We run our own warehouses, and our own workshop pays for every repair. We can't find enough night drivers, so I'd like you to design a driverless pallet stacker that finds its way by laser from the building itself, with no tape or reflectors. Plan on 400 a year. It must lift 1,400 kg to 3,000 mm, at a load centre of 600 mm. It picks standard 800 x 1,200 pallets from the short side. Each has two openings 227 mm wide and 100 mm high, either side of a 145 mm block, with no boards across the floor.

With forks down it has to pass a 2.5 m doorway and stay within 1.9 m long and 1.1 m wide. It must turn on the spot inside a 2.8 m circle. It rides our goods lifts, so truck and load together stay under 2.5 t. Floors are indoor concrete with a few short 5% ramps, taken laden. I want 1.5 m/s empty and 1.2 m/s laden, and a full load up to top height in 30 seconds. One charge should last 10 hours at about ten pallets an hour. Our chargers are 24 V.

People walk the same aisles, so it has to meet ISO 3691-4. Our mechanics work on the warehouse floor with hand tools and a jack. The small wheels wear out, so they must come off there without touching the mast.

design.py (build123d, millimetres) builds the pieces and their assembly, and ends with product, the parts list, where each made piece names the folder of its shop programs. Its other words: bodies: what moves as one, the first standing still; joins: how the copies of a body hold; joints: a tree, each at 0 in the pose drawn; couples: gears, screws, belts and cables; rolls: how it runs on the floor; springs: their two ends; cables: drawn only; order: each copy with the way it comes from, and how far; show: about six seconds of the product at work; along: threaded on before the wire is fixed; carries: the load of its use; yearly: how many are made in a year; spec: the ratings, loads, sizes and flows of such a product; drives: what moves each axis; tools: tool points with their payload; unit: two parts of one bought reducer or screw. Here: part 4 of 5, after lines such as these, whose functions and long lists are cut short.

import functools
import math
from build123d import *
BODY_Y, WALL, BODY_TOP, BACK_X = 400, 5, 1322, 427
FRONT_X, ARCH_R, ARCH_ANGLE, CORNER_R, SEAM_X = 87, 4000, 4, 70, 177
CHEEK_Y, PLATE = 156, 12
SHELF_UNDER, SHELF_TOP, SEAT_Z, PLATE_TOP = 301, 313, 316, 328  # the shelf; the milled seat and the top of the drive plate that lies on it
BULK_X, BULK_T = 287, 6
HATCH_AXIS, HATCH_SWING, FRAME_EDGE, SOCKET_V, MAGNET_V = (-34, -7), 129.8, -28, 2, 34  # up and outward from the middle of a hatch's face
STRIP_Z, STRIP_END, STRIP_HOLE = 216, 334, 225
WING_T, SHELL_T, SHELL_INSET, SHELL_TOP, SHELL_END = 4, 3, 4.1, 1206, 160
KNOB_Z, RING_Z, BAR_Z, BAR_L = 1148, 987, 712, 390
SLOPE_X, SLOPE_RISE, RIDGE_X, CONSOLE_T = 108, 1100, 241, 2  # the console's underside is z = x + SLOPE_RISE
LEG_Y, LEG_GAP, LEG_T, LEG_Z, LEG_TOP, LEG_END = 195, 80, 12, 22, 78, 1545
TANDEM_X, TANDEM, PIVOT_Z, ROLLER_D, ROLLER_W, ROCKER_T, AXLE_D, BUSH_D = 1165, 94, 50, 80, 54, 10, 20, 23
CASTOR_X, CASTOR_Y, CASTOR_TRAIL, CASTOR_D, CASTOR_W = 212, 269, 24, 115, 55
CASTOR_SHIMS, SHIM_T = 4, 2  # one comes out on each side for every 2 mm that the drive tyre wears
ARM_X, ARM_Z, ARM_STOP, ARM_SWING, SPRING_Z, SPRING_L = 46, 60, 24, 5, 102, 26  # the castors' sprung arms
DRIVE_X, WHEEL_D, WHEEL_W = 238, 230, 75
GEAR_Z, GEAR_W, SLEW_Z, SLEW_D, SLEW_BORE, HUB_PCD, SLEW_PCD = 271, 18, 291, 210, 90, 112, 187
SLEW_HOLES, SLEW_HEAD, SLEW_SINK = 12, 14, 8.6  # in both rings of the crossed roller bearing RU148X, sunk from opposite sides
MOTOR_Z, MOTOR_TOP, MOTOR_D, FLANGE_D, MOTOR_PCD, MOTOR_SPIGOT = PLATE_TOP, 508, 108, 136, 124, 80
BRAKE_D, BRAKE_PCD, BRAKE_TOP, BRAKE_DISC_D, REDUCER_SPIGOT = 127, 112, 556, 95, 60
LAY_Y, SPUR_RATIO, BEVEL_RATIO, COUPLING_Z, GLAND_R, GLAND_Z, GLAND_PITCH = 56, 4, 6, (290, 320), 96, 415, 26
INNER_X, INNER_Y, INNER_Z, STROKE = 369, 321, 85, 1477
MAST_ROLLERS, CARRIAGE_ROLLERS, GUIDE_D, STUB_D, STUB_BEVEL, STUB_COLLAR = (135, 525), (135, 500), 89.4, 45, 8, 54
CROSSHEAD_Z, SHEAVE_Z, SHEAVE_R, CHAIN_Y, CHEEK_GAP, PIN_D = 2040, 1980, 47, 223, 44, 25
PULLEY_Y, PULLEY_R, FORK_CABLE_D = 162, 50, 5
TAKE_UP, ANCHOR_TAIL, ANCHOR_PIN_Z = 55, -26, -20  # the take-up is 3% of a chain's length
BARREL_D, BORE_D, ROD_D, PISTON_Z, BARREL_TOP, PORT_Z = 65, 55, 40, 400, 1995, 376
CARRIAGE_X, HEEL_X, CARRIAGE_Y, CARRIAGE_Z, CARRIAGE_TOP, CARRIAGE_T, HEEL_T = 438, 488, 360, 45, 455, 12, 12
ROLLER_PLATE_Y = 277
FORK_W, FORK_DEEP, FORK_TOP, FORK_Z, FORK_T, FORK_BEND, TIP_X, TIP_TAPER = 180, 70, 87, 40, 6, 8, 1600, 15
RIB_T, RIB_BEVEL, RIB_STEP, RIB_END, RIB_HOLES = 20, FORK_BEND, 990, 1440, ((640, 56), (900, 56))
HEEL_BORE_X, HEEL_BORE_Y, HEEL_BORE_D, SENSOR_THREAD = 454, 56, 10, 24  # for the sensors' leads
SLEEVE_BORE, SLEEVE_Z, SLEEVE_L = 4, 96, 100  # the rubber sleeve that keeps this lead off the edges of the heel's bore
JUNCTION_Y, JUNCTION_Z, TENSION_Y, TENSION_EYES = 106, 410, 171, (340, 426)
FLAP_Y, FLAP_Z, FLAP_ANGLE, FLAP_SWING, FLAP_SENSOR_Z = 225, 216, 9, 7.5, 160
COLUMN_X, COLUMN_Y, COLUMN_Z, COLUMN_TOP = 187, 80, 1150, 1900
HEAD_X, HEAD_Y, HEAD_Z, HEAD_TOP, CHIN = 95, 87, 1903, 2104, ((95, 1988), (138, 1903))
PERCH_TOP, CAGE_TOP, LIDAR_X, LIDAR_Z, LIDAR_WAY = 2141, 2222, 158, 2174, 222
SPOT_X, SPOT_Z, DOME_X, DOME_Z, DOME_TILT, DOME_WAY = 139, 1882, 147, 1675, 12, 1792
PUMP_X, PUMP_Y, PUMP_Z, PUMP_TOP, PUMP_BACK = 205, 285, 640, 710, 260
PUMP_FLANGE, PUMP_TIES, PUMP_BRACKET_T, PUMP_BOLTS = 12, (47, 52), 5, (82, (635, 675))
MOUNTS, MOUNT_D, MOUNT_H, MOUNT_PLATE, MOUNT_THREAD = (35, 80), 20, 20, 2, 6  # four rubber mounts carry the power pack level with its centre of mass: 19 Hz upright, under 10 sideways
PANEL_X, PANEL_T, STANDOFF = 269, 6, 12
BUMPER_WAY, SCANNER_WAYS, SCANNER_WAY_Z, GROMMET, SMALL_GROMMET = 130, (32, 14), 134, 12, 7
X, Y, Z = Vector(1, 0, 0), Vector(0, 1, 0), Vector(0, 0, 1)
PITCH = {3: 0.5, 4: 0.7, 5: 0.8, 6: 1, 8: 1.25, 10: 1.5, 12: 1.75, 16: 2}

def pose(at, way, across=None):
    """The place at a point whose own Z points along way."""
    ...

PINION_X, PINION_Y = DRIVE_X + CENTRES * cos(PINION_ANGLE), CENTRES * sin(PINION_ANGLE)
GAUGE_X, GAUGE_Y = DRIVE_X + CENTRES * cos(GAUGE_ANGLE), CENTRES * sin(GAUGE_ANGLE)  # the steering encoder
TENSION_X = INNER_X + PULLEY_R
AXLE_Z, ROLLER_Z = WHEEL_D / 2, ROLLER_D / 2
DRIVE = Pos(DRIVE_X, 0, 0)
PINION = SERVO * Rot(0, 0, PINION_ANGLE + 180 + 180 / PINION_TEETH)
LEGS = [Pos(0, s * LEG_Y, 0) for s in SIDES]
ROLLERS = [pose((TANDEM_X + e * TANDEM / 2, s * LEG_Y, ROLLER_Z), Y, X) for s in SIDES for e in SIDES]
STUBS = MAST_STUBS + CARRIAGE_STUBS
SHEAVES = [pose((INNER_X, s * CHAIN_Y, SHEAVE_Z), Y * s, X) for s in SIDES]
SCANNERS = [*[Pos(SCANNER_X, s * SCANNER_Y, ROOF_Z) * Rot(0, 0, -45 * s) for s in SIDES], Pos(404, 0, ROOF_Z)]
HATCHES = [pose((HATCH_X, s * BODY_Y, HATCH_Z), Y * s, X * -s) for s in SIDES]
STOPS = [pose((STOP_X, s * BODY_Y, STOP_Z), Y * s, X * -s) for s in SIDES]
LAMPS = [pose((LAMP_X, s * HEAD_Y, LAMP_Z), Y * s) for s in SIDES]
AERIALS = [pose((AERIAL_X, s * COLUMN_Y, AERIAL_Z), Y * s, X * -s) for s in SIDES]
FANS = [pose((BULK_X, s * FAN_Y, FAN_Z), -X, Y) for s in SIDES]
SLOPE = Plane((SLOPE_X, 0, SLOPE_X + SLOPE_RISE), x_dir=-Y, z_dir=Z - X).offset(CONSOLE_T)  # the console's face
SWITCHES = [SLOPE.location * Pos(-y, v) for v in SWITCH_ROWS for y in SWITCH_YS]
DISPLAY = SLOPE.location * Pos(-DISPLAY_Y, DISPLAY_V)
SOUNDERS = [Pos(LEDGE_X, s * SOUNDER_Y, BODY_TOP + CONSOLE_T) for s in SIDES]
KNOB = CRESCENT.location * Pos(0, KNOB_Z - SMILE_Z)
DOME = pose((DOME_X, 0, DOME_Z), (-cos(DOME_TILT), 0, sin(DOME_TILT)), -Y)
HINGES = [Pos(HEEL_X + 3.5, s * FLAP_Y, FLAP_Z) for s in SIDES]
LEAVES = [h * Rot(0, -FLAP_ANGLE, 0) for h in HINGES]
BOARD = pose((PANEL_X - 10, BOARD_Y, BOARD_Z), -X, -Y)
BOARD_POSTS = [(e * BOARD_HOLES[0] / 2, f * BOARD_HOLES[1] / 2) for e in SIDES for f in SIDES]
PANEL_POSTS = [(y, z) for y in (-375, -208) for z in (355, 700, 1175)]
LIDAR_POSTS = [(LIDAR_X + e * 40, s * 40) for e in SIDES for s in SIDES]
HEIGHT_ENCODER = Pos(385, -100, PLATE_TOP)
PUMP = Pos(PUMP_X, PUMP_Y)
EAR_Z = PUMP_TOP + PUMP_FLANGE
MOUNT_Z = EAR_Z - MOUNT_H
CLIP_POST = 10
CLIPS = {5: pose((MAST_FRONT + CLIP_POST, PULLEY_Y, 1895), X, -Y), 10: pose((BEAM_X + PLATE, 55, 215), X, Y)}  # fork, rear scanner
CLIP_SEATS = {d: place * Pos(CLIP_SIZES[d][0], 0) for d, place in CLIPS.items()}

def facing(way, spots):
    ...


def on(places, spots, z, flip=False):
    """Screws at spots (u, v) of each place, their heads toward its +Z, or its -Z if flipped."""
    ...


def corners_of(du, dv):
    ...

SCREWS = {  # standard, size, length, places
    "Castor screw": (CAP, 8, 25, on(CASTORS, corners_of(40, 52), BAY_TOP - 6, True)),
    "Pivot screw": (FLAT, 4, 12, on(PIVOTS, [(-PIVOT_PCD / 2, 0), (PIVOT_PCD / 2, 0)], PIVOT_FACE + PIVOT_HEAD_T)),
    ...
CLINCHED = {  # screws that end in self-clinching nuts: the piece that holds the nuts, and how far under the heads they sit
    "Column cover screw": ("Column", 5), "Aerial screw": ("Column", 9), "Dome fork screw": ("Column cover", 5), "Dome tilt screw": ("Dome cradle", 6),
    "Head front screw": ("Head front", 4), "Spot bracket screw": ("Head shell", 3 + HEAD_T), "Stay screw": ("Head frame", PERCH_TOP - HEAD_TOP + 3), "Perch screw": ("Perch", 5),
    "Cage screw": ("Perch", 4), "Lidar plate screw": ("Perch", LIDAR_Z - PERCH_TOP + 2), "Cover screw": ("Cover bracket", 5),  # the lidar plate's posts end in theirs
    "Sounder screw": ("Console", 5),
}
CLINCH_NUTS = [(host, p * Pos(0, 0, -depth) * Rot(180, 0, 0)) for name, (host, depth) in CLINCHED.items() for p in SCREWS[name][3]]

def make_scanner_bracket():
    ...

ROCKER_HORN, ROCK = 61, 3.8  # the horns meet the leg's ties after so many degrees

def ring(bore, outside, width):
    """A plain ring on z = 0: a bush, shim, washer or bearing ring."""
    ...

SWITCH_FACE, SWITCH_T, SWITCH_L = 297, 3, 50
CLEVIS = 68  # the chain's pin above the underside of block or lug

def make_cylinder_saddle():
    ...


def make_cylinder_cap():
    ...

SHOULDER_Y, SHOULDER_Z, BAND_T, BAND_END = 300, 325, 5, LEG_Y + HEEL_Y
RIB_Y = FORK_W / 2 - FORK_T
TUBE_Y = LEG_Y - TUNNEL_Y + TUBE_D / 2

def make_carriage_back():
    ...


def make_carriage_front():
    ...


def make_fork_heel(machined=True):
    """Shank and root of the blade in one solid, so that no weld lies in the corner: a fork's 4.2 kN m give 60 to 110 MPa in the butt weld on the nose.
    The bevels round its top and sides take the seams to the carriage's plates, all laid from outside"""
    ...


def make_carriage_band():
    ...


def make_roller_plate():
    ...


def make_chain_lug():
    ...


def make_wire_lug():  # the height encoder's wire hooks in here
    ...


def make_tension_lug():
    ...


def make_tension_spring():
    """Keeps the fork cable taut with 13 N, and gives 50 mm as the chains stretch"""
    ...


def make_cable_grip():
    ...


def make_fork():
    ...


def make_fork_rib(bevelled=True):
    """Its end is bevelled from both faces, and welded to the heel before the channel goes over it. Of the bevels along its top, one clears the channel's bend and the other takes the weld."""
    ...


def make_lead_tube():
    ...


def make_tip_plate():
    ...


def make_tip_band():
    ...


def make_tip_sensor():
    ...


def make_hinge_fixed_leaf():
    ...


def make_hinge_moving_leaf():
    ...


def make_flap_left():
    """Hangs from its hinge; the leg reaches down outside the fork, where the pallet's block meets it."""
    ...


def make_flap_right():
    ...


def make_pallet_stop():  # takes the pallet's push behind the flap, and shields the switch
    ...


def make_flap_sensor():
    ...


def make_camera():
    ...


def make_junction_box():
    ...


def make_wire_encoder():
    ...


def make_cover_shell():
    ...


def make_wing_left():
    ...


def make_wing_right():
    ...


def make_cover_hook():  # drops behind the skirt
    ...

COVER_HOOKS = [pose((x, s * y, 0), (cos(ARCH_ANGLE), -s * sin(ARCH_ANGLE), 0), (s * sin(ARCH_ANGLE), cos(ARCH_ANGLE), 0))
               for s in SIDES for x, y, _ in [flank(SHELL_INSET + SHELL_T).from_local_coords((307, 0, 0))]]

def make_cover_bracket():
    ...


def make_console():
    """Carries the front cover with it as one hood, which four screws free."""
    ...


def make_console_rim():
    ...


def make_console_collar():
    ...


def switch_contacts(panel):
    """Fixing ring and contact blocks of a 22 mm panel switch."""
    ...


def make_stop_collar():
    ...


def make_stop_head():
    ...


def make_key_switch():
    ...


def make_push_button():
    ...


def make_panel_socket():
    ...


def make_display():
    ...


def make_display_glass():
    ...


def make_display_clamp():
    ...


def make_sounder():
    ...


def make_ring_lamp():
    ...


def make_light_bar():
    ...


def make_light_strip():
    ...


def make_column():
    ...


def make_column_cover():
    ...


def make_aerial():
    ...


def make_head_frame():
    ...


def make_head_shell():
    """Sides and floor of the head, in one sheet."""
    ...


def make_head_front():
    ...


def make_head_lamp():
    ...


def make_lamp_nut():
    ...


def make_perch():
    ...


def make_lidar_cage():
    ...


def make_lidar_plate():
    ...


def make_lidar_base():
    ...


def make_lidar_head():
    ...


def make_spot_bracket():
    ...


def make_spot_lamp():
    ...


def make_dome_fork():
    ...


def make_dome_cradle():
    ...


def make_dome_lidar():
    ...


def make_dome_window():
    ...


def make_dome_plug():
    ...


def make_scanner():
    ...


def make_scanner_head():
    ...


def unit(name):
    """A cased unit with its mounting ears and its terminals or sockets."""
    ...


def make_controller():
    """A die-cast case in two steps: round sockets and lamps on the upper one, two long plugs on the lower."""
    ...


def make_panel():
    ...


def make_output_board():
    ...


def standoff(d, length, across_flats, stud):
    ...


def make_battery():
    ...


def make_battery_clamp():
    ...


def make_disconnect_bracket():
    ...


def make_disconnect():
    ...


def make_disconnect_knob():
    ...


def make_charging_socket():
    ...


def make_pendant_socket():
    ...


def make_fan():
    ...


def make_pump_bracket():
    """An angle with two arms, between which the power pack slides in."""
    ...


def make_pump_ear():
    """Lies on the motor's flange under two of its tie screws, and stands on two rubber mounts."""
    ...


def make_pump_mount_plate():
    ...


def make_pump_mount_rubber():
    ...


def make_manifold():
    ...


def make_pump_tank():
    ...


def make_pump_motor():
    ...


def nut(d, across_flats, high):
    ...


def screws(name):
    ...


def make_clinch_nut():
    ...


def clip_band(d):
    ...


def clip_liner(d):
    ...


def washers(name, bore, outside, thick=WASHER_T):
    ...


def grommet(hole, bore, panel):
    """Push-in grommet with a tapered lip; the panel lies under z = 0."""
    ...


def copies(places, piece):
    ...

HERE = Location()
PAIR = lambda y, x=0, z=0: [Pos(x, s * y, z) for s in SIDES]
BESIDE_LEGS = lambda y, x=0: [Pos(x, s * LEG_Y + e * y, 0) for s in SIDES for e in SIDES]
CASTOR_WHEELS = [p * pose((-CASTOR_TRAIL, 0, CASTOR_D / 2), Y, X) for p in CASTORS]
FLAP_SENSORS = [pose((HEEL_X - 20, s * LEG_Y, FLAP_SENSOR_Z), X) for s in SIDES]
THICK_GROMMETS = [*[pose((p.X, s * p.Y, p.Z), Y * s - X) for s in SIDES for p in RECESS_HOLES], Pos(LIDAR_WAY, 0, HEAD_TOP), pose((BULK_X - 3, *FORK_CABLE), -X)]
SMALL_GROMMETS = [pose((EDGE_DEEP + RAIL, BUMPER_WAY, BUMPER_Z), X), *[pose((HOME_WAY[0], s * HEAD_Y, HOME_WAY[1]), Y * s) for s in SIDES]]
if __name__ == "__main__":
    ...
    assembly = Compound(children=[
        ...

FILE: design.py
        *screws("Rod screw"),  # Rod screw
        HERE * make_cylinder_saddle(),  # Cylinder saddle-1
        HERE * make_cylinder_cap(),  # Cylinder cap-1
        *washers("Clamp screw", 8.4, 16),  # Clamp washer
        *screws("Clamp screw"),  # Clamp screw
        HEIGHT_ENCODER * make_wire_encoder(),  # Height encoder-1
        *screws("Wire encoder screw"),  # Wire encoder screw
        HERE * make_carriage_back(),  # Carriage back-1
        HERE * make_carriage_front(),  # Carriage front-1

        HERE * make_carriage_band(),  # Carriage band-1
        *copies(PAIR(ROLLER_PLATE_Y - PLATE / 2), make_roller_plate()),  # Roller plate
        *copies(PAIR(CHAIN_Y), make_chain_lug()),  # Chain lug
        Pos(0, HEIGHT_ENCODER.position.Y) * make_wire_lug(),  # Wire lug-1
        Pos(0, TENSION_Y) * make_tension_lug(),  # Tension lug-1
        Pos(TENSION_X, TENSION_Y) * make_tension_spring(),  # Tension spring-1
        Pos(TENSION_X, PULLEY_Y) * make_cable_grip(),  # Cable grip-1
        *copies(LEGS, make_fork_heel()),  # Fork heel
        *copies(LEGS, make_fork()),  # Fork
        *copies(BESIDE_LEGS(RIB_Y - RIB_T / 2), make_fork_rib()),  # Fork rib
        *copies(PAIR(TUBE_Y), make_lead_tube()),  # Lead tube
        *copies(PAIR(LEG_Y - HEEL_BORE_Y, HEEL_BORE_X, SLEEVE_Z), ring(SLEEVE_BORE, HEEL_BORE_D, SLEEVE_L)),  # Lead sleeve
        *copies(LEGS, make_tip_plate()),  # Tip plate
        *copies(LEGS, make_tip_band()),  # Tip band
        *copies(LEGS, make_tip_sensor()),  # Tip sensor
        *screws("Tip screw"),  # Tip screw
        *copies(HINGES, make_hinge_fixed_leaf()),  # Hinge fixed leaf
        *copies(LEAVES, make_hinge_moving_leaf()),  # Hinge moving leaf
        *screws("Hinge screw"),  # Hinge screw
        LEAVES[0] * make_flap_right(),  # Right flap-1
        LEAVES[1] * make_flap_left(),  # Left flap-1
        *copies(PAIR(FLAP_Y + 30, HEEL_X, 122), make_pallet_stop()),  # Pallet stop
        *copies(FLAP_SENSORS, make_flap_sensor()),  # Flap sensor
        *copies([p * Pos(0, 0, 20) for p in FLAP_SENSORS], nut(12, 17, 4)),  # Flap sensor nut
        HERE * make_camera(),  # Camera-1
        *screws("Camera screw"),  # Camera screw
        HERE * make_junction_box(),  # Junction box-1
        *screws("Junction screw"),  # Junction screw
        HERE * make_cover_shell(),  # Cover shell-1
        HERE * make_wing_left(),  # Left wing-1
        HERE * make_wing_right(),  # Right wing-1
        *copies(COVER_HOOKS, make_cover_hook()),  # Cover hook
        *copies(PAIR(90), make_cover_bracket()),  # Cover bracket
        pose((FRONT_X + SHELL_INSET, 0, RING_Z), -X) * make_ring_lamp(),  # Ring lamp-1
        pose((FRONT_X + SHELL_INSET, 0, BAR_Z), -X, Y) * make_light_bar(),  # Light bar-1
        *copies([Pos(0, 0, STRIP_Z) * Rot(a, 0, 0) for a in (180, 0)], make_light_strip()),  # Light strip
        HERE * make_console(),  # Console-1
        HERE * make_console_rim(),  # Console rim-1
        HERE * make_console_collar(),  # Console collar-1
        *screws("Console screw"),  # Console screw
        *screws("Cover screw"),  # Cover screw
        *copies(SWITCHES[:2], make_key_switch()),  # Key switch
        *copies([SWITCHES[2], SWITCHES[4]], make_push_button()),  # Push button
        *copies([SWITCHES[3], SWITCHES[5]], make_panel_socket()),  # Panel socket
        *copies(SWITCHES, switch_contacts(CONSOLE_T)),  # Switch contacts
        DISPLAY * make_display(),  # Display-1
        DISPLAY * make_display_glass(),  # Display glass-1
        DISPLAY * make_display_clamp(),  # Display clamp-1
        *copies(SOUNDERS, make_sounder()),  # Sounder
        *screws("Sounder screw"),  # Sounder screw
        *copies(STOPS, make_stop_collar()),  # Stop collar
        *copies(STOPS, make_stop_head()),  # Stop head
        *copies(STOPS, switch_contacts(WALL)),  # Stop contacts
        HERE * make_column(),  # Column-1
        *screws("Column screw"),  # Column screw
        *screws("Column top screw"),  # Column top screw
        HERE * make_column_cover(),  # Column cover-1
        *screws("Column cover screw"),  # Column cover screw
        *copies(AERIALS, make_aerial()),  # Aerial
        *screws("Aerial screw"),  # Aerial screw
        HERE * make_head_frame(),  # Head frame-1
        HERE * make_head_shell(),  # Head shell-1
        *screws("Head screw"),  # Head screw
        HERE * make_head_front(),  # Head front-1
        *screws("Head front screw"),  # Head front screw
        *copies(LAMPS, make_head_lamp()),  # Head lamp
        *copies(LAMPS, make_lamp_nut()),  # Head lamp nut
        HERE * make_perch(),  # Perch-1
        *screws("Perch screw"),  # Perch screw
        *copies([p * Pos(0, 0, HEAD_TOP - PERCH_TOP) for p in SCREWS["Stay screw"][3]], ring(4.3, 10, PERCH_TOP - 2 - HEAD_TOP)),  # Perch stay
        *screws("Stay screw"),  # Stay screw
        *copies([Pos(x, y, PERCH_TOP) for x, y in LIDAR_POSTS], standoff(4, LIDAR_Z - 3 - PERCH_TOP, 7, 6)),  # Lidar post
        HERE * make_lidar_plate(),  # Lidar plate-1
        *screws("Lidar plate screw"),  # Lidar plate screw
        Pos(LIDAR_X, 0) * make_lidar_base(),  # Lidar base-1
        Pos(LIDAR_X, 0) * make_lidar_head(),  # Lidar head-1
        *screws("Lidar screw"),  # Lidar screw
        HERE * make_lidar_cage(),  # Lidar cage-1
        *screws("Cage screw"),  # Cage screw
        HERE * make_spot_bracket(),  # Spot bracket-1
        *screws("Spot bracket screw"),  # Spot bracket screw
        HERE * make_spot_lamp(),  # Spot lamp-1
        *screws("Spot screw"),  # Spot screw
        HERE * make_dome_fork(),  # Dome fork-1
        *screws("Dome fork screw"),  # Dome fork screw
        HERE * make_dome_cradle(),  # Dome cradle-1
        *screws("Dome tilt screw"),  # Dome tilt screw
        DOME * make_dome_lidar(),  # Dome lidar-1
        DOME * make_dome_window(),  # Dome window-1
        DOME * make_dome_plug(),  # Dome plug-1
        *screws("Dome screw"),  # Dome screw
        *copies(SCANNERS, make_scanner()),  # Scanner
        *copies(SCANNERS, make_scanner_head()),  # Scanner head
        *screws("Scanner screw"),  # Scanner screw
        HERE * make_scanner_bracket(),  # Scanner bracket-1
        *screws("Scanner bracket screw"),  # Scanner bracket screw
        HERE * make_battery(),  # Battery-1
        HERE * make_battery_clamp(),  # Battery clamp-1
        *screws("Battery clamp screw"),  # Battery clamp screw
        HERE * make_disconnect_bracket(),  # Disconnect bracket-1
        KNOB * make_disconnect(),  # Disconnect-1
        KNOB * make_disconnect_knob(),  # Disconnect knob-1
        *screws("Disconnect screw"),  # Disconnect screw
        HATCHES[0] * make_charging_socket(),  # Charging socket-1
        HATCHES[1] * make_pendant_socket(),  # Pendant socket-1
        *screws("Socket screw"),  # Socket screw
        HERE * make_pump_bracket(),  # Pump bracket-1
        *screws("Pump bracket screw"),  # Pump bracket screw
        HERE * make_manifold(),  # Pump manifold-1
        HERE * make_pump_tank(),  # Pump tank-1
        HERE * make_pump_motor(),  # Pump motor-1
        *screws("Pump tie screw"),  # Pump tie screw
        *copies([PUMP * Rot(0, 0, a) for a in (180, 0)], make_pump_ear()),  # Pump ear
        *copies(on([PUMP], corners_of(*MOUNTS), MOUNT_Z), make_pump_mount_plate()),  # Pump mount lower plate
        *copies(on([PUMP], corners_of(*MOUNTS), MOUNT_Z), make_pump_mount_rubber()),  # Pump mount rubber
        *copies(on([PUMP], corners_of(*MOUNTS), EAR_Z, True), make_pump_mount_plate()),  # Pump mount upper plate
        *screws("Pump mount screw"),  # Pump mount screw
        *copies([pose((BULK_X, y, z), -X) for y, z in PANEL_POSTS], standoff(6, STANDOFF, 10, 6)),  # Panel post
        HERE * make_panel(),  # Panel-1
        *screws("Panel screw"),  # Panel screw
        HERE * unit("Traction drive"),  # Traction drive-1
        HERE * unit("Steering drive"),  # Steering drive-1
        HERE * unit("Main contactor"),  # Main contactor-1
        HERE * unit("Fuse block"),  # Fuse block-1
        HERE * unit("Converter"),  # Converter-1
        HERE * make_controller(),  # Controller-1
        HERE * unit("Safety relay"),  # Safety relay-1
        HERE * unit("Network switch"),  # Network switch-1
        HERE * unit("Tilt sensor"),  # Tilt sensor-1
        *screws("Unit screw"),  # Unit screw
        *copies(on([BOARD], BOARD_POSTS, -10), standoff(3, 10, 5.5, 5)),  # Board post
        BOARD * make_output_board(),  # Output board-1
        *screws("Board screw"),  # Board screw
        *copies(FANS, make_fan()),  # Fan
        *screws("Fan screw"),  # Fan screw
        *copies(THICK_GROMMETS, grommet(GROMMET, 8, 3)),  # Thick grommet
        *copies([*facing(-X, [(COLUMN_X, 0, z) for z in (DOME_WAY, SPOT_Z)]), Pos(LIDAR_WAY, 0, PERCH_TOP)], grommet(GROMMET, 8, 2)),  # Thin grommet
        *copies(SMALL_GROMMETS, grommet(SMALL_GROMMET, 4.5, 2)),  # Small grommet
        *copies([p for _, p in CLINCH_NUTS], make_clinch_nut()),  # Clinch nut
        CLIP_SEATS[5] * Pos(0, 0, -CLIP_POST) * standoff(5, CLIP_POST, 8, 8),  # Clip post-1
        CLIPS[5] * clip_band(5),  # Fork cable clip-1
        CLIPS[5] * clip_liner(5),  # Fork cable liner-1
        CLIPS[10] * clip_band(10),  # Scanner cable clip-1
        CLIPS[10] * clip_liner(10),  # Scanner cable liner-1
        *screws("Clip screw"),  # Clip screw
    ])


S235, S355, DC01, C45, ALLOY = "mild steel S235", "structural steel S355", "steel DC01", "steel C45", "alloy steel 42CrMo4"
STAINLESS, SHEET_ALUMINIUM, ACETAL = "stainless steel 304", "aluminium 5052-H32", "acetal (POM)"
BLACK, DARK, GREEN, TYRE, GLOW, RED = "#202020 paint", "#1c1c1c plastic", "#58b35a plastic", "#7c7c1c plastic", "#35f570 plastic", "#d81616 plastic"
ZINC, STEEL, GREY, BLACKENED, RUBBER = "zinc steel", "ground steel", "#9a9da0 paint", "blackened steel", "black rubber"


def made(material, finish, *names):
    return {name: {"folder": name.lower().replace(" ", "_"), "material": material, "finish": finish} for name in names}


def bought(what, material, parts, **more):
    """A unit and its parts: {name: (finish, grams)} or {name: (finish, grams, threads)}."""
    return {name: {"bought": what, "material": material, "finish": p[0], "grams": p[1], **({"threads": p[2]} if len(p) > 2 else {}), **more} for name, p in parts.items()}


def thread(d, start, end, male=False, pitch=None):
    return [{"male": male, "d": d, "pitch": pitch or PITCH[d], "from": list(start), "to": list(end)}]


def tapped(name, entry, place=HERE, which=slice(None), past=2):
    """A bought unit's threads for these screws, from entry below their heads to past their tips."""
    _, d, length, places = SCREWS[name]
    at = lambda p, depth: (place.inverse() * p * Pos(0, 0, -depth)).position
    return [t for p in places[which] for t in thread(d, at(p, entry), at(p, length + past))]


def neck(panel, male=True):
    return thread(22, (0, 0, -panel * (not male)), (0, 0, -panel - 8), male, 1.5)


def post(d, length, stud):
    return thread(d, (0, 0, 0), (0, 0, -stud), True) + thread(d, (0, 0, length), (0, 0, length - min(length - 3, 10)))


CASTOR = "sprung swivel castor, polyurethane wheel 115 x 55, spring 375 N/mm and 30 mm free, preload 900 N, travel 6, 500 kg"
LOCK = "with nylon patch"  # DIN 267-28, on every screw: most clamp too little metal to stay tight by their stretch, and a liquid lock would crack the PC and ABS
MOUNT = "rubber buffer mount 20 x 20 M6, two tapped holes, chloroprene, 76 N/mm"
PIECES = {
    **made(S355, BLACK, "Base plate", "Cheek", "Beam", "Leg bar", "Leg tie", "Leg spacer", "Mast foot", "Castor plate", "Shelf", "Left outer upright", "Right outer upright",
           "Mid tie", "Anchor tie", "Left inner upright", "Right inner upright", "Crosshead", "Inner tie", "Sheave cheek", "Carriage back", "Carriage front", "Roller plate",
           "Chain lug", "Fork", "Fork rib", "Fork heel", "Rocker plate"),
    **made(S235, BLACK, "Left recess plate", "Right recess plate", "Skirt", "Left side wall", "Right side wall", "Left scanner roof", "Right scanner roof", "Bulkhead",
           "Bulkhead rail", "Battery tray", "Tray gusset", "Hatch frame", "Hatch", "Bumper lug", "Bumper rail", "Top tie", "Guard rail", "Switch bracket", "Carriage band", "Roof rib",
           "Wire lug", "Pallet stop", "Tip plate", "Tip band", "Scanner bracket", "Battery clamp", "Disconnect bracket", "Pump bracket", "Tension lug", "Lead tube",
           "Cam switch bracket", "Mast cam"),
    **made(DC01, BLACK, "Service door", "Door panel", "Console", "Console rim", "Console collar", "Column", "Column cover", "Head frame", "Head shell", "Head front", "Lidar cage",
           "Dome fork", "Dome cradle"),
    **made(DC01, ZINC, "Cover hook", "Cover bracket", "Perch", "Castor shim"),
    **made(S235, ZINC, "Spot bracket", "Pump ear"),
    **made(STAINLESS, "stainless steel", "Left flap", "Right flap"),
    **made(S355, "steel", "Roller stub", "Carriage stub"),
    **made(S355, ZINC, "Anchor block"),
    **made(S355, BLACKENED, "Drive plate"),
    **made(C45, BLACKENED, "Roller axle", "Pivot pin", "Sheave", "Sheave pin", "Pulley pin"),
    **made(ALLOY, BLACKENED, "Ring gear", "Pinion"),
    **made(SHEET_ALUMINIUM, "aluminium", "Panel", "Lidar plate"),
    **made("phosphor bronze", "bronze", "Thrust pad"),
    **made(ACETAL, DARK, "Cable pulley", "Cylinder saddle", "Cylinder cap"),
    **made("PC", "#3a3b3d plastic", "Guard"),
    **made("ABS", DARK, "Cover shell"),
    **made("ABS", GREEN, "Left wing", "Right wing"),
    **made("FR4", "green", "Output board"),
    **{name: {"bought": f"{kind} M{d}x{length} {LOCK}", "finish": ZINC} for name, (kind, d, length, _) in SCREWS.items()},
    **bought(f"button head screw ISO 7380 M16 x 35 {LOCK}", "steel", {"Mast stop": (ZINC, 85, thread(16, (0, 0, 0), (0, 0, -35), True))}),
    "Anchor nut": {"bought": "ISO4032 M16"},
    "Clinch nut": {"bought": "CLINCH M4"},
    "Clamp washer": {"bought": "ISO7089 M8"},
    "Mast switch nut": {"bought": "ISO4035 M8x1"},
    "Roller bearing inner ring": {"bought": "BEARING 6204"},
    "Roller bearing outer ring": {"bought": "BEARING 6204"},
    **bought("ball bearing 6305-2RS, 25 x 62 x 17", "bearing steel", {"Sheave bearing inner ring": (STEEL, 70), "Sheave bearing outer ring": (STEEL, 160)}),
    **bought("mast guide bearing 40 x 89.4 x 20, sealed, static 48 kN", "bearing steel", {"Guide roller inner ring": (STEEL, 260), "Guide roller": (STEEL, 500)}),
    **bought("crossed roller bearing RU148X, 90 x 210 x 25, through holes, sealed, static 76.8 kN", "bearing steel", {"Slewing outer ring": (STEEL, 3041), "Slewing inner ring": (STEEL, 1859)}),
    **bought("wrapped composite bush 20 x 23 x 10", "steel", {"Rocker bush": ("bronze", 7)}),
    **bought("slotted spring pin ISO 8752 4 x 30", "spring steel", {"Axle spring pin": (BLACKENED, 2)}),
    **bought("slotted spring pin ISO 8752 4 x 30, plated", "spring steel", {"Anchor pin": (ZINC, 2)}),
    **bought("slotted spring pin ISO 8752 12 x 26", "spring steel", {"Drive plate pin": (BLACKENED, 14)}),
    **bought("shim ring DIN 988 20 x 28 x 1.8", "steel", {"Roller shim": ("steel", 4)}),
    **bought("shim ring DIN 988 12 x 18 x 1", "steel", {"Pad shim": ("steel", 1)}),
    **bought("support ring DIN 988 25 x 35 x 2", "steel", {"Sheave shim": ("steel", 7)}),
    **bought("shaft circlip DIN 471 40 x 1.75", "spring steel", {"Roller circlip": (BLACKENED, 6)}, flexible=True),
    **bought("shaft circlip DIN 471 25 x 1.2", "spring steel", {"Sheave circlip": (BLACKENED, 2)}, flexible=True),
    **bought("shaft circlip DIN 471 20 x 1.2", "spring steel", {"Pulley circlip": (BLACKENED, 1.3)}, flexible=True),
    **bought("parallel key DIN 6885 A 6 x 6 x 28", "steel", {"Pinion key": ("steel", 8)}),
    **bought("penny washer 6.4 x 25 x 1.5", "steel", {"Pinion washer": (ZINC, 5)}),
    **bought("large washer ISO7093 M6, 18 x 1.6", "steel", {"Guard washer": (BLACKENED, 2.8)}),
    **bought("spacer 10 x 6.4 x 6", "steel", {"Guard spacer": (ZINC, 2.2)}),
    **bought("weld-on torque hinge 60 x 6, 0.15 N m", "steel", {"Hatch hinge fixed leaf": (BLACK, 10), "Hatch hinge moving leaf": (BLACK, 8)}),
    **bought("pot magnet 10 x 8, 10 N", "steel", {"Hatch magnet": ("nickel", 5)}),
    **bought("extension spring with loops, wire 1.2, 11 across, free length 60, 0.64 N/mm", "spring steel", {"Tension spring": (ZINC, 10)}),
    **bought("cable grip with eye, for 4 to 6 mm", "PA6", {"Cable grip": (DARK, 3)}),
    **bought("push-in rubber grommet for a 12 mm hole, 12 x 8, 3 mm panel", "rubber", {"Thick grommet": (RUBBER, 1)}, flexible=True),
    **bought("push-in rubber grommet for a 12 mm hole, 12 x 8, 2 mm panel", "rubber", {"Thin grommet": (RUBBER, 0.9)}, flexible=True),
    **bought("push-in rubber grommet for a 7 mm hole, 7 x 4.5, 2 mm panel", "rubber", {"Small grommet": (RUBBER, 0.3)}, flexible=True),
    **bought("push-in rubber cable sleeve for a 10 mm hole, bore 4, 100 long", "rubber EPDM", {"Lead sleeve": (RUBBER, 8)}),
    **bought("polyurethane load roller 80 x 54 on a steel core, 600 kg", "steel", {"Load roller": (TYRE, 750)}),
    **bought(CASTOR, "steel", {"Castor top": (ZINC, 1000), "Castor fork": (ZINC, 1100), "Castor arm": (ZINC, 500), "Castor wheel": (TYRE, 1700)}),
    **bought(CASTOR, "rubber polyurethane", {"Castor spring": ("#c04020 rubber", 16)}),
    **bought("polyurethane drive wheel 230 x 75, 1200 kg", "cast iron", {"Drive wheel": (GREY, 4600), "Drive tyre": (TYRE, 1350)}),
    **bought("upright wheel gearbox, helical and bevel, 24:1, 400 N m, oil filled", "cast iron", {
        "Gearbox": ("#34506e paint", 14000, tapped("Hub screw", SEAT_Z - SLEW_SINK - GEAR_Z, DRIVE)), "Gearbox input": (STEEL, 300), "Gearbox lay shaft": (STEEL, 700),
        "Gearbox output": (STEEL, 2100, tapped("Wheel screw", 12, DRIVE))}),
    **bought("permanent-magnet motor 24 V 1.5 kW, 3000 rpm, 4.8 N m, peak 14 N m, with rotor position sensor", "aluminium", {
        "Traction motor": (GREY, 5700, tapped("Brake screw", BRAKE_TOP - MOTOR_TOP, DRIVE)), "Traction rotor": (STEEL, 2900)}),
    **bought("two-stage spring-applied lift truck brake, 10 N m at once and 16 N m after 0.6 s, 127 across, 24 V 30 W, bore 19", "steel", {"Brake": (ZINC, 2500, tapped("Encoder screw", 3, DRIVE)), "Brake disc": (BLACKENED, 230)}),
    **bought("hollow-shaft safety encoder 58 mm, sine and cosine, 2048 lines, 5 V", "aluminium", {"Traction encoder": (DARK, 220)}),
    **bought("servo motor 24 V 400 W with absolute encoder and planetary gearbox 50:1, 60 N m", "aluminium", {
        "Steering servo": (BLACK, 1400), "Steering reducer": (GREY, 2100), "Steering shaft": (STEEL, 400, tapped("Pinion screw", 2, PINION))}),
    **bought("absolute safety encoder 58 mm, multi-turn, PL d, with flange and measuring pinion of 20 teeth, module 2.5, 24 V 2 W", "aluminium", {
        "Steering encoder": (GREY, 520), "Encoder pinion": (STEEL, 270)}),
    **bought("hydraulic cylinder 55/40 x 1477, single-acting, 180 bar, with hose-burst valve", "steel", {
        "Cylinder barrel": (BLACK, 15550), "Cylinder rod": ("chrome", 16200, tapped("Rod screw", 55, Pos(INNER_X, 0)))}),
    **bought("hydraulic power pack 24 V 2.2 kW, 8.3 L/min laden and 12 empty, relief 165 bar, check and proportional lowering valves, 6 L tank", "aluminium", {
        "Pump manifold": ("aluminium", 4200), "Pump tank": ("#e4e0d0 plastic", 5400, tapped("Pump tie screw", EAR_Z + PUMP_BRACKET_T - PUMP_Z)), "Pump motor": (BLACK, 10500)}),
    **bought(MOUNT, "zinc steel", {f"Pump mount {end} plate": (ZINC, 5.8, thread(6, (0, 0, 0), (0, 0, MOUNT_THREAD))) for end in ("lower", "upper")}),
    **bought(MOUNT, "rubber CR", {"Pump mount rubber": (RUBBER, 5.6)}, flexible=True),
    **bought("leaf chain anchor M16 x 73 for BL534", "steel", {"Chain anchor": (BLACKENED, 195, thread(16, (0, 0, ANCHOR_TAIL), (0, 0, CLEVIS - 21), True))}),
    **bought("leaf chain anchor M16 x 128 for BL534", "steel", {"Chain adjuster": (BLACKENED, 280, thread(16, (0, 0, ANCHOR_TAIL), (0, 0, CLEVIS + TAKE_UP - 21), True))}),
    **bought("draw-wire encoder 3 m, CANopen, 24 V", "aluminium", {"Height encoder": ("aluminium", 600)}),
    **bought("photoelectric switch M8 x 50, range 50 with background suppression, 24 V", "stainless steel", {"Mast switch": (BLACKENED, 18, thread(8, (0, 0, 0), (0, 0, SWITCH_L), True, 1))}),
    **bought("fail-safe inductive switch M12 x 50, flush, PL d, two OSSD outputs, surely on within 3.2 and off beyond 6, 24 V", "brass", {
        "Cam switch": ("nickel", 30, thread(12, (0, 0, 0), (0, 0, SWITCH_L), True, 1))}),
    **bought("inductive switch M12 x 24, range 4 on all metals, 24 V", "brass", {"Flap sensor": ("nickel", 15, thread(12, (0, 0, 0), (0, 0, 24), True, 1))}),
    **bought("sensor lock nut M12 x 1", "brass", {"Flap sensor nut": ("nickel", 4, thread(12, (0, 0, 0), (0, 0, 4), False, 1))}),
    **bought("sensor lock nut M12 x 1, plated", "brass", {"Cam switch nut": ("nickel", 4, thread(12, (0, 0, 0), (0, 0, 4), False, 1))}),
    **bought("spring hinge 60 x 48, opening, with stop, one leaf plain for welding", "stainless steel", {"Hinge fixed leaf": ("stainless steel", 30), "Hinge moving leaf": ("stainless steel", 28)}),
    **bought("laser distance sensor 24 V 1 W", "ABS", {"Tip sensor": ("#9c1010 plastic", 40, tapped("Tip screw", FORK_T, LEGS[0], slice(2)))}),
    **bought("3D pallet camera 24 V 8 W", "aluminium", {"Camera": (BLACK, 480, tapped("Camera screw", BAND_T))}),
    **bought("sensor junction box with Ethernet, 6 ports, 24 V", "PA6", {"Junction box": (DARK, 180)}),
    **bought("safety edge 22 x 26, rubber, self-adhesive, 8k2", "rubber EPDM", {"Bumper edge": ("#262628 rubber", 700)}),
    **bought("low T-handle screw M6", "zinc", {"Door latch": (BLACK, 45, thread(6, (0, 0, 0), (0, 0, -8), True))}),
    **bought("LED ring lamp 48 mm, 24 V 1 W", "PC", {"Ring lamp": ("#c8d0d4 plastic", 18)}),
    **bought("LED charge bar 390 x 42, 24 V 3 W", "PC", {"Light bar": ("#4a5052 plastic", 130)}),
    **bought("LED light strip 19 x 3 x 330, 24 V 4 W, self-adhesive", "PC", {"Light strip": (GLOW, 25)}),
    **bought("LED signal lamp 52 mm, 24 V 2 W", "PC", {"Head lamp": ("#5dfb96 plastic", 45, neck(2))}),
    **bought("lock nut M22 x 1.5", "PA6", {"Head lamp nut": (DARK, 4, thread(22, (0, 0, -2), (0, 0, -8), False, 1.5))}),
    **bought("LED spot lamp 24 V 10 W", "aluminium", {"Spot lamp": (BLACK, 260, tapped("Spot screw", 3))}),
    **bought("key switch 22 mm, 2 positions, 24 V", "zinc", {"Key switch": ("nickel", 55, neck(CONSOLE_T))}),
    **bought("push button 22 mm, flush, lit 24 V", "zinc", {"Push button": ("nickel", 30, neck(CONSOLE_T))}),
    **bought("service socket 22 mm with cap", "zinc", {"Panel socket": ("nickel", 30, neck(CONSOLE_T))}),
    **bought("fixing ring with terminal block for 22 mm panel parts", "PA6", {"Switch contacts": ("grey plastic", 28, neck(CONSOLE_T, False))}),
    **bought("emergency stop button with yellow disc 56 and mushroom head 40, latching, two NC contacts", "PA6", {
        "Stop collar": ("#f0d818 plastic", 18, neck(WALL)), "Stop head": (RED, 14), "Stop contacts": ("grey plastic", 32, neck(WALL, False))}),
    **bought("touch display 7 inch, 24 V 6 W", "ABS", {"Display": ("#303234 plastic", 520), "Display glass": ("#18242e plastic", 40), "Display clamp": ("grey plastic", 40)}),
    **bought("voice sounder 24 V 5 W", "ABS", {"Sounder": (DARK, 90)}),
    **bought("Wi-Fi aerial, 2.4 and 5 GHz, with foot", "ABS", {"Aerial": (DARK, 35)}),
    **bought("navigation lidar 360 degrees, 24 V 5 W", "aluminium", {"Lidar base": (GREY, 260, tapped("Lidar screw", 3, Pos(LIDAR_X, 0))), "Lidar head": (DARK, 70)}),
    **bought("3D lidar 65 x 65 x 60, 24 V 7 W", "aluminium", {"Dome lidar": (GREY, 220, tapped("Dome screw", 3, DOME)), "Dome window": (DARK, 30), "Dome plug": (DARK, 20)}),
    **bought("safety laser scanner 270 degrees, PL d, two OSSD outputs, switched fields to 3 m, Ethernet, 24 V 4 W", "aluminium", {
        "Scanner": ("#c4c6c8 paint", 170, tapped("Scanner screw", 3, SCANNERS[0], slice(3))), "Scanner head": (DARK, 60)}),
    **bought("lithium iron phosphate battery 24 V 210 Ah with BMS, protection, thermistor and a switched, fused charging port", "steel", {"Battery": ("#3d4650 paint", 62000)}),
    **bought("battery disconnect switch 24 V 250 A", "PA6", {
        "Disconnect": (DARK, 420, tapped("Disconnect screw", 3, KNOB) + thread(12, (0, 0, -3), (0, 0, 9), True)), "Disconnect knob": ("#a01414 plastic", 20, thread(12, (0, 0, -3), (0, 0, 9)))}),
    **bought("charging socket 2 poles with pilot and CAN contacts, 24 V 120 A", "PC", {"Charging socket": (RED, 110)}),
    **bought("pendant socket 12 poles, 24 V", "zinc", {"Pendant socket": ("nickel", 70)}),
    **bought("fan 92 x 25, 24 V 2 W", "PBT", {"Fan": (DARK, 95)}),
    **bought("motor drive 24 V, 80 A, peak 200 A, CANopen, safe torque off, precharge from its key input", "aluminium", {"Traction drive": (GREY, 1700)}),
    **bought("servo drive 24 V, 20 A, peak 60 A, CANopen, safe torque off, precharge from its key input", "aluminium", {"Steering drive": (GREY, 480)}),
    **bought("contactor 24 V 250 A with mirror contact", "PA6", {"Main contactor": (DARK, 450)}),
    **bought("fuse holder with 200 A power fuse, 30 A steering fuse and 15 A control fuse", "PA6", {"Fuse block": ("#803020 plastic", 160)}),
    **bought("isolated converter 24 V to 24 V, 240 W", "aluminium", {"Converter": ("aluminium", 380)}),
    **bought("navigation controller 225 x 128 x 84, 24 V 20 W", "aluminium", {"Controller": ("#2c4a78 paint", 1730)}),
    **bought("configurable safety relay, PL e, two channels, with speed monitor, inputs for two safety encoders and monitored reset, 24 V 5 W", "PA6", {"Safety relay": ("#f0d818 plastic", 500)}),
    **bought("Ethernet switch, 5 ports with passive power, 24 V 3 W", "aluminium", {"Network switch": (GREY, 280)}),
    **bought("two-axis safety tilt sensor, gyro-steadied, PL d, two OSSD outputs, adjustable angle, 24 V 1 W", "aluminium", {"Tilt sensor": (GREY, 120)}),
    **bought("hexagon standoff M6 x 12, male and female", "steel", {"Panel post": (ZINC, 9, post(6, STANDOFF, 6))}),
    **bought("hexagon standoff M5 x 10, male and female", "steel", {"Clip post": (ZINC, 4, post(5, CLIP_POST, 8))}),
    **bought("spacer 10 x 4.3 x 35, white", "PA6", {"Perch stay": ("white plastic", 3)}),
    **bought("hexagon standoff M4 x 30, male and female", "brass", {"Lidar post": ("nickel", 10, post(4, 30, 6))}),
    **bought("hexagon standoff M3 x 10, male and female", "brass", {"Board post": ("brass", 2, post(3, 10, 5))}),
}
for lead, d, band, liner in (("Fork", 5, 4.2, 0.6), ("Scanner", 10, 5.4, 1.1)):
    clip = f"P-clip {d} mm, band 12 wide, rubber-lined steel, M5"
    PIECES |= bought(clip, "zinc steel", {f"{lead} cable clip": (ZINC, band)}) | bought(clip, "rubber", {f"{lead} cable liner": (RUBBER, liner)}, flexible=True)
PIECES["Fork heel"]["threads"] = thread(12, (HEEL_X, 0, FLAP_SENSOR_Z), (HEEL_X - SENSOR_THREAD, 0, FLAP_SENSOR_Z), False, 1)
for blackened in ("Castor", "Drive plate", "Slewing", "Hub", "Motor", "Anchor", "Head", "Aerial", "Scanner", "Hinge", "Spot bracket", "Perch", "Cage", "Tip"):
    PIECES[f"{blackened} screw"]["finish"] = BLACKENED


def n(name, *numbers):
    """Copies of a piece by number; all of them, for a screw."""
    return [f"{name}-{k}" for k in numbers or range(1, len(SCREWS[name][3]) + 1 if name in SCREWS else 2)]


def each(*names, k=1):
    return [copy for name in names for copy in (n(name) if name in SCREWS else n(name, k))]


def pair(k):
    return 2 * k - 1, 2 * k


def four(k):
    return range(4 * k - 3, 4 * k + 1)


HANDS = ((1, -1, "Right"), (2, 1, "Left"))  # copy number, side, name
ROLLER_KIT = ("Pad shim", "Thrust pad", "Guide roller inner ring", "Roller circlip")

BODIES = {
    "chassis": ["Base plate-1"],
    "steering": each("Slewing inner ring", "Ring gear", "Gearbox", "Hub screw"),
    "wheel": each("Gearbox output", "Drive wheel", "Drive tyre", "Wheel screw"),
    "lay shaft": ["Gearbox lay shaft-1"],
    "rotor": each("Gearbox input", "Traction rotor", "Brake disc"),
    "pinion": each("Steering shaft", "Pinion", "Pinion key", "Pinion washer", "Pinion screw"),
    "encoder pinion": ["Encoder pinion-1"],
    "inner mast": [*each("Left inner upright", "Right inner upright", "Crosshead", "Inner tie", "Mast cam", "Cylinder rod", "Rod screw", "Sheave pin", "Pulley pin", "Pulley circlip"), *n("Sheave circlip", 1, 2), *n("Sheave shim", 5, 6),
                   *[c for name in (*ROLLER_KIT, "Roller stub", "Sheave cheek", "Sheave bearing inner ring", "Sheave shim") for c in n(name, *four(1))]],
    "carriage": [*each("Carriage back", "Carriage front", "Carriage band", "Wire lug", "Camera", "Junction box", "Tip screw", "Hinge screw", "Camera screw", "Junction screw"),
                 *each("Tension lug", "Tension spring", "Cable grip"), *n("Lead tube", 1, 2), *n("Lead sleeve", 1, 2), *n("Chain adjuster", 1, 2), *n("Anchor pin", 3, 4),
                 *[c for name in ("Roller plate", "Chain lug", "Pallet stop", "Fork heel", "Fork", "Tip plate", "Tip band", "Tip sensor", "Hinge fixed leaf", "Flap sensor", "Flap sensor nut") for c in n(name, 1, 2)],
                 *n("Fork rib", *four(1)), *n("Carriage stub", *four(1)), *[c for name in (*ROLLER_KIT, "Anchor nut") for c in n(name, *four(2))]],
    "cable pulley": ["Cable pulley-1"],
    **{f"guide roller {k}": n("Guide roller", k) for k in range(1, 9)},
    **{f"load roller {k}": n("Load roller", k) + n("Roller bearing outer ring", *pair(k)) for k in four(1)},
}
for k, s, hand in HANDS:
    BODIES |= {
        f"castor {k}": each("Castor fork", "Castor spring", k=k),
        f"castor arm {k}": n("Castor arm", k),
        f"castor wheel {k}": n("Castor wheel", k),
        f"tandem {k}": [*[c for name in ("Rocker plate", "Rocker bush", "Roller axle") for c in n(name, *pair(k))],
                        *[c for name in ("Axle spring pin", "Roller bearing inner ring", "Roller shim") for c in n(name, *four(k))]],
        f"sheave {k}": n("Sheave", k) + n("Sheave bearing outer ring", *pair(k)),
        f"flap {k}": [f"{hand} flap-1", *n("Hinge moving leaf", k)],
        f"hatch {k}": each("Hatch", "Hatch hinge moving leaf", k=k),
    }


def hinge(name, parent, moves, at, axis, **more):
    return {"name": name, "type": "hinge", "on": parent, "moves": moves, "at": list(at), "axis": list(axis), **more}


JOINTS = [
    hinge("steer", "chassis", "steering", (DRIVE_X, 0, SLEW_Z + 12), Z, range=[-90, 90]),
    hinge("steer pinion", "chassis", "pinion", (PINION_X, PINION_Y, SEAT_Z), Z),
    hinge("encoder pinion", "chassis", "encoder pinion", (GAUGE_X, GAUGE_Y, SEAT_Z), Z),
    hinge("traction", "steering", "wheel", (DRIVE_X, 0, AXLE_Z), Y),
    hinge("lay shaft", "steering", "lay shaft", (DRIVE_X, LAY_Y, 210), Z),
    hinge("traction rotor", "steering", "rotor", (DRIVE_X, 0, 450), Z),
    {"name": "mast", "type": "slide", "on": "chassis", "moves": "inner mast", "at": [INNER_X, 0, PISTON_Z], "axis": list(Z), "range": [0, STROKE]},
    {"name": "forks", "type": "slide", "on": "inner mast", "moves": "carriage", "at": [INNER_X, 0, sum(CARRIAGE_ROLLERS) / 2], "axis": list(Z), "range": [0, STROKE]},
    hinge("cable pulley", "inner mast", "cable pulley", (INNER_X, PULLEY_Y, SHEAVE_Z), Y),
    *[hinge(f"guide roller {k}", "inner mast" if k <= 4 else "carriage", f"guide roller {k}", (p * Pos(0, 0, 13)).position, Y) for k, p in enumerate(STUBS, 1)],
]

for k, s, hand in HANDS:
    JOINTS += [
        hinge(f"castor swivel {k}", "chassis", f"castor {k}", (CASTOR_X, s * CASTOR_Y, 132), Z),
        hinge(f"castor spring {k}", f"castor {k}", f"castor arm {k}", (CASTOR_X + ARM_X, s * CASTOR_Y, ARM_Z), Y, range=[0, ARM_SWING]),
        hinge(f"castor roll {k}", f"castor arm {k}", f"castor wheel {k}", CASTOR_WHEELS[k - 1].position, Y),
        hinge(f"tandem {k}", "chassis", f"tandem {k}", (TANDEM_X, s * LEG_Y, PIVOT_Z), Y, range=[-ROCK, ROCK], holds_by="load"),  # the floor sets its angle
        *[hinge(f"load roller {j}", f"tandem {k}", f"load roller {j}", ROLLERS[j - 1].position, Y) for j in pair(k)],
        hinge(f"sheave {k}", "inner mast", f"sheave {k}", SHEAVES[k - 1].position, Y),
        hinge(f"flap {k}", "carriage", f"flap {k}", HINGES[k - 1].position, Y, range=[0, FLAP_SWING], holds_by=[f"Hinge fixed leaf-{k}", f"Hinge moving leaf-{k}"]),
        hinge(f"hatch {k}", "chassis", f"hatch {k}", (HATCHES[k - 1] * Pos(0, *HATCH_AXIS)).position, X * -s, range=[0, HATCH_SWING],
              holds_by=each("Hatch hinge fixed leaf", "Hatch hinge moving leaf", k=k)),
    ]


def joined(how, first, *others):
    return [[first, other, how] for other in others]


def nuts_in(copy):
    """The clinch nuts of a copy, by the way that they face."""
    piece, k = copy.rsplit("-", 1)
    nuts = [(f"Clinch nut-{j}", p) for j, (host, p) in enumerate(CLINCH_NUTS, 1) if host == piece]
    if piece == "Cover bracket":
        nuts = [nuts[int(k) - 1]]
    ways = {}
    for name, p in nuts:
        ways.setdefault(tuple(round(v, 4) + 0 for v in p.z_axis.direction), []).append(name)
    return ways


CHAIN_BOLTS = n("Chain anchor", 1, 2) + n("Chain adjuster", 1, 2)
NUT_HOLDERS = [*[f"{host}-1" for host in dict(CLINCHED.values())], "Cover bracket-2"]
JOINS = [  # MIG welds (TIG on the flaps), structural adhesive on the cover, and the self-adhesive backs of bumper edge and light strips
    *[j for copy in NUT_HOLDERS for names in nuts_in(copy).values() for j in joined("press", copy, *names)],
    *joined("weld", "Base plate-1", "Skirt-1", *n("Leg bar", *four(1))),
    *joined("weld", "Shelf-1", "Beam-1", "Bulkhead-1", "Cam switch bracket-2"),
    *joined("weld", "Bulkhead-1", "Mid tie-1"),
    *[j for k in range(1, 7) for j in joined("weld", f"Bumper lug-{k}", "Base plate-1", "Bumper rail-1")],
    *joined("weld", "Top tie-1", "Switch bracket-1", "Cam switch bracket-1"),
    *joined("weld", "Left inner upright-1", "Mast cam-1"),
    *joined("weld", "Head frame-1", "Head shell-1"),
    *joined("press", "Shelf-1", *n("Drive plate pin", 1, 2)),
    *joined("weld", "Carriage band-1", "Carriage back-1", "Carriage front-1"),
    *joined("weld", "Carriage back-1", "Wire lug-1", "Tension lug-1"),
    *joined("linked", "Tension spring-1", "Tension lug-1", "Cable grip-1"),
    *joined("weld", "Service door-1", "Door panel-1"),
    *joined("weld", "Console-1", "Console rim-1", "Console collar-1"),
    *joined("weld", "Battery clamp-1", "Disconnect bracket-1"),
    *joined("glue", "Bumper rail-1", "Bumper edge-1"),
    *joined("glue", "Cover shell-1", "Ring lamp-1", "Light bar-1"),
    *joined("press", "Steering shaft-1", "Pinion key-1"),
    *[j for k in four(1) for j in joined("press", f"Load roller-{k}", *n("Roller bearing outer ring", *pair(k)))],
    *[j for k in four(1) for j in joined("press", f"Roller axle-{k}", *n("Axle spring pin", *pair(k)))],
    *[j for k in four(1) for j in joined("press", f"Rocker plate-{k}", f"Rocker bush-{k}") + joined("press", CHAIN_BOLTS[k - 1], f"Anchor pin-{k}")],
]
for k, s, hand in HANDS:
    wall, outer, inner = f"{hand} side wall-1", f"{hand} outer upright-1", f"{hand} inner upright-1"
    inner_bar, outer_bar = n("Leg bar", *pair(k))[::s]
    JOINS += [
        *joined("weld", "Base plate-1", f"Cheek-{k}", f"Mast foot-{k}", f"{hand} recess plate-1", wall),
        *joined("weld", f"Cheek-{k}", "Beam-1", "Shelf-1", f"Castor plate-{k}"),
        *joined("weld", f"Leg spacer-{k}", "Base plate-1", f"Cheek-{k}", inner_bar, outer_bar),
        *joined("weld", outer_bar, f"Mast foot-{k}"),
        *[j for tie in n("Leg tie", *range(3 * k - 2, 3 * k + 1)) for j in joined("weld", tie, inner_bar, outer_bar)],
        *joined("weld", wall, "Skirt-1", "Shelf-1", "Bulkhead-1", f"Castor plate-{k}", f"Hatch frame-{k}", f"{hand} scanner roof-1", outer),
        *joined("weld", f"{hand} scanner roof-1", "Skirt-1", f"Roof rib-{k}"),
        *joined("weld", f"Hatch frame-{k}", f"Hatch hinge fixed leaf-{k}"),
        *joined("weld", f"Hatch-{k}", f"Hatch hinge moving leaf-{k}"),
        *joined("glue", f"Hatch frame-{k}", f"Hatch magnet-{k}"),
        *joined("weld", outer, f"Mast foot-{k}", "Mid tie-1", "Anchor tie-1", "Top tie-1", f"Guard rail-{k}", f"Bulkhead rail-{k}"),
        *joined("weld", "Bulkhead-1", f"Bulkhead rail-{k}"),
        *joined("weld", "Battery tray-1", f"Tray gusset-{k}"),
        *joined("weld", inner, "Crosshead-1", "Inner tie-1", *n("Roller stub", *pair(k))),
        *joined("weld", "Crosshead-1", *n("Sheave cheek", *pair(k))),
        *joined("weld", "Carriage back-1", f"Roller plate-{k}", f"Chain lug-{k}"),
        *joined("weld", f"Roller plate-{k}", *n("Carriage stub", *pair(k))),
        *joined("weld", f"Fork heel-{k}", f"Fork-{k}", *n("Fork rib", *pair(k))),  # right through, and ground flush
        *joined("weld", f"Fork heel-{k}", "Carriage back-1", "Carriage front-1", f"Roller plate-{k}", f"Pallet stop-{k}"),  # the stop along its upper edge only
        *joined("weld", f"{hand} flap-1", f"Hinge moving leaf-{k}"),
        *joined("weld", f"Fork-{k}", f"Tip plate-{k}", f"Tip band-{k}", *n("Fork rib", *pair(k))),
        *joined("weld", f"Tip plate-{k}", f"Tip band-{k}"),
        *joined("weld", f"Fork rib-{k + 1}", f"Lead tube-{k}"),
        *joined("press", f"Fork heel-{k}", f"Lead sleeve-{k}"),
        *joined("glue", "Cover shell-1", f"{hand} wing-1", f"Cover hook-{k}", f"Cover bracket-{k}"),
        *joined("glue", wall, f"Light strip-{k}"),
        *joined("press", f"Sheave-{k}", *n("Sheave bearing outer ring", *pair(k))),
    ]


def put(names, way=None, travel=60):
    names = [names] if isinstance(names, str) else names
    return {"put": names, "from": list(way), "travel": travel} if way is not None else {"put": names}


def along(names, *moves):
    return {"put": [names] if isinstance(names, str) else names, "path": [list(m) for m in moves]}


def group(name, *steps):
    return {"group": name, "steps": list(steps)}


def drive_in(name, *numbers, by=None):
    """Steps for these screws: those that point the same way go in together. by: the way that they come into the body."""
    _, _, length, places = SCREWS[name]
    ways = {}
    for k in numbers or range(1, len(places) + 1):
        ways.setdefault(tuple(round(v, 4) + 0 for v in places[k - 1].z_axis.direction), []).append(f"{name}-{k}")
    return [along(names, Vector(way) * (length + 11), by) if by else put(names, way, length + 2) for way, names in ways.items()]


def with_nuts(copy, reach):
    """A piece gets its clinch nuts at the press; they come to their holes from reach."""
    return group(f"{copy} with nuts", put(copy), *[along(names, Vector(way) * 4, reach) for way, names in nuts_in(copy).items()])


def fit(copy, reach, way=None, travel=60):
    return [with_nuts(copy, reach), put(f"@{copy} with nuts", way, travel)]


def stub_kit(k):
    way = STUBS[k - 1].z_axis.direction
    return [put(f"Pad shim-{k}", way, 20), put(f"Thrust pad-{k}", way, 20), put([f"Guide roller inner ring-{k}", f"Guide roller-{k}"], way, 40), put(f"Roller circlip-{k}", way, 20)]


def both(steps):
    """Steps for the right side, then the left."""
    return [step for k, s, hand in HANDS for step in steps(k, s, hand)]


def bearing(name, k, way):
    return put([f"{name} inner ring-{k}", f"{name} outer ring-{k}"], way, 30)


def tandem(k, s, hand):
    plates, steps = n("Rocker plate", *pair(k)), []
    for j in pair(k):
        steps.append(group(f"roller {j}", put(f"Load roller-{j}"), bearing("Roller bearing", 2 * j - 1, Y), bearing("Roller bearing", 2 * j, -Y), put(f"Roller axle-{j}", Y, 90),
                           put(f"Roller shim-{2 * j - 1}", Y, 20), put(f"Roller shim-{2 * j}", -Y, 20)))
    steps.append(group(f"tandem {k}", put(plates[0]), *[put(f"@roller {j}", Y, 40) for j in pair(k)], put(plates[1], Y, 30),
                       put(f"Rocker bush-{2 * k - 1}", -Y, 20), put(f"Rocker bush-{2 * k}", Y, 20), put(n("Axle spring pin", *four(k)), -Z, 50)))
    return [*steps, put(f"@tandem {k}", -Z, 90), put(f"Pivot pin-{2 * k - 1}", -Y, 45), put(f"Pivot pin-{2 * k}", Y, 45), *drive_in("Pivot screw", *four(k))]


def sheave(k, s, hand):
    out = Y * s
    return [group(f"sheave {k}", put(f"Sheave-{k}"), bearing("Sheave bearing", 2 * k - 1, out), bearing("Sheave bearing", 2 * k, -out)), put(f"@sheave {k}", -Z, 130),
            put(n("Sheave shim", *pair(k)), -Z, 80), put(("Sheave pin-1", "Pulley pin-1")[k - 1], -out, 80), put(f"Sheave shim-{k + 4}", out, 15), put(f"Sheave circlip-{k}", out, 15)]


def anchor(k):
    return [group(f"anchor {k}", put(CHAIN_BOLTS[k - 1]), put(f"Anchor nut-{2 * k}", -Z, 75)), put(f"@anchor {k}", Z, 60), put(f"Anchor nut-{2 * k - 1}", -Z, 30), put(f"Anchor pin-{k}", Y if k % 2 else -Y, 30)]


def hatch(k, s, hand):
    hinge_leaves = each("Hatch hinge fixed leaf", "Hatch hinge moving leaf", k=k)
    return [group(f"hatch {k}", put(f"Hatch-{k}"), put(hinge_leaves, -Y * s, 20)), put(f"@hatch {k}", Y * s), put(f"Hatch magnet-{k}", -Y * s, 15)]


NORMAL, FRONT = SLOPE.z_dir, X * -300
ORDER = [
    # the welded chassis with the outer mast
    put("Base plate-1"),
    *both(lambda k, s, hand: [group(f"leg {k}", put(f"Leg spacer-{k}"), put(f"Leg bar-{2 * k - 1}", -Y), put(f"Leg bar-{2 * k}", Y), put(n("Leg tie", *range(3 * k - 2, 3 * k + 1)), Z)),
                              put(f"@leg {k}", X, 150)]),
    group("drive bay", put("Shelf-1"), put(n("Cheek", 1, 2), -Z), put("Beam-1", -Z, 150), put("Cam switch bracket-2", -Z)), put("@drive bay", Z, 300), put(n("Mast foot", 1, 2), Z),
    put(["Left recess plate-1", "Right recess plate-1"], Z, 120), put(["Left outer upright-1", "Right outer upright-1"], Z, 300),
    *both(lambda k, s, hand: [put(f"{hand} side wall-1", Y * s, 100)]), put(n("Castor plate", 1, 2), -X, 250), put("Skirt-1", -X, 200),
    *both(lambda k, s, hand: [put(f"{hand} scanner roof-1", Y * s - X, 150), put(f"Roof rib-{k}", -X), along(f"Hatch frame-{k}", -Y * s * 10, FRONT)]),
    put(n("Bulkhead rail", 1, 2), -X, 200), put(["Mid tie-1", "Anchor tie-1", "Top tie-1"], -X, 200), put(n("Guard rail", 1, 2), -X), along(each("Switch bracket", "Cam switch bracket"), Z * -12, FRONT),
    put("Bulkhead-1", -X, 250), put("Bumper rail-1", -X, 450), put(n("Bumper lug", *range(1, 7)), Z, 30), *both(hatch),
    # wheels
    *both(tandem), *[put(n("Castor shim", k, k + CASTOR_SHIMS), -Z, 200) for k in range(CASTOR_SHIMS, 0, -1)],
    *[put(each("Castor top", "Castor fork", "Castor arm", "Castor spring", "Castor wheel", k=k), -Z, 200) for k in (1, 2)], *drive_in("Castor screw"),
    # drive and steering
    along("Drive plate-1", Z * 1, X * -400), put(n("Drive plate pin", 1, 2), Z, 30), *drive_in("Drive plate screw", 1, 2, 3, 4, by=FRONT), *drive_in("Drive plate screw", 5, 6),
    put(each("Slewing outer ring", "Slewing inner ring"), -Z, 350), *drive_in("Slewing screw"),
    group("drive", put(each("Gearbox", "Gearbox input", "Gearbox lay shaft", "Gearbox output")), put(each("Drive wheel", "Drive tyre"), -Y, 120), *drive_in("Wheel screw"), put("Ring gear-1", Z, 90)),
    put("@drive", -Z, 400), put(n("Hub screw"), Z, 75),
    along(each("Traction motor", "Traction rotor"), Z * 45, FRONT), *drive_in("Motor screw"), along(each("Brake", "Brake disc"), Z * 72, FRONT), *drive_in("Brake screw", by=FRONT),
    along("Traction encoder-1", Z * 25, FRONT), *drive_in("Encoder screw"),
    group("servo", put(each("Steering reducer", "Steering servo", "Steering shaft")), put("Pinion key-1", PINION.x_axis.direction, 20),
          put("Pinion-1", -Z, 45), put("Pinion washer-1", -Z, 20), *drive_in("Pinion screw")),
    along("@servo", Z * 82, FRONT), along(each("Steering encoder", "Encoder pinion"), Z * 70, FRONT), *drive_in("Servo screw"),
    # carriage, inner mast and cylinder
    put(each("Scanner cable clip", "Scanner cable liner"), X, 100), put("Clip screw-2", X, 100),
    put("Scanner bracket-1", X, 100), *drive_in("Scanner bracket screw"), put(each("Scanner", "Scanner head", k=3), X, 100), *drive_in("Scanner screw", 7, 8, 9),
    group("door", put("Service door-1"), put("Door panel-1", X)), along("@door", X * 6, Z * 10, X * 200), put(n("Door latch", 1, 2), X, 20),
    put("Height encoder-1", Z, 100), *drive_in("Wire encoder screw"),
    put("Mast switch-1", -X, 20), put("Mast switch nut-2", X, 12), put("Mast switch nut-1", -X, 38),
    put("Cam switch-1", X, 200), put("Cam switch nut-2", X, 200), along("Cam switch nut-1", X * -45, Y * -40, X * 250),
    along(each("Cylinder barrel", "Cylinder rod"), Z * 15, X * 150),
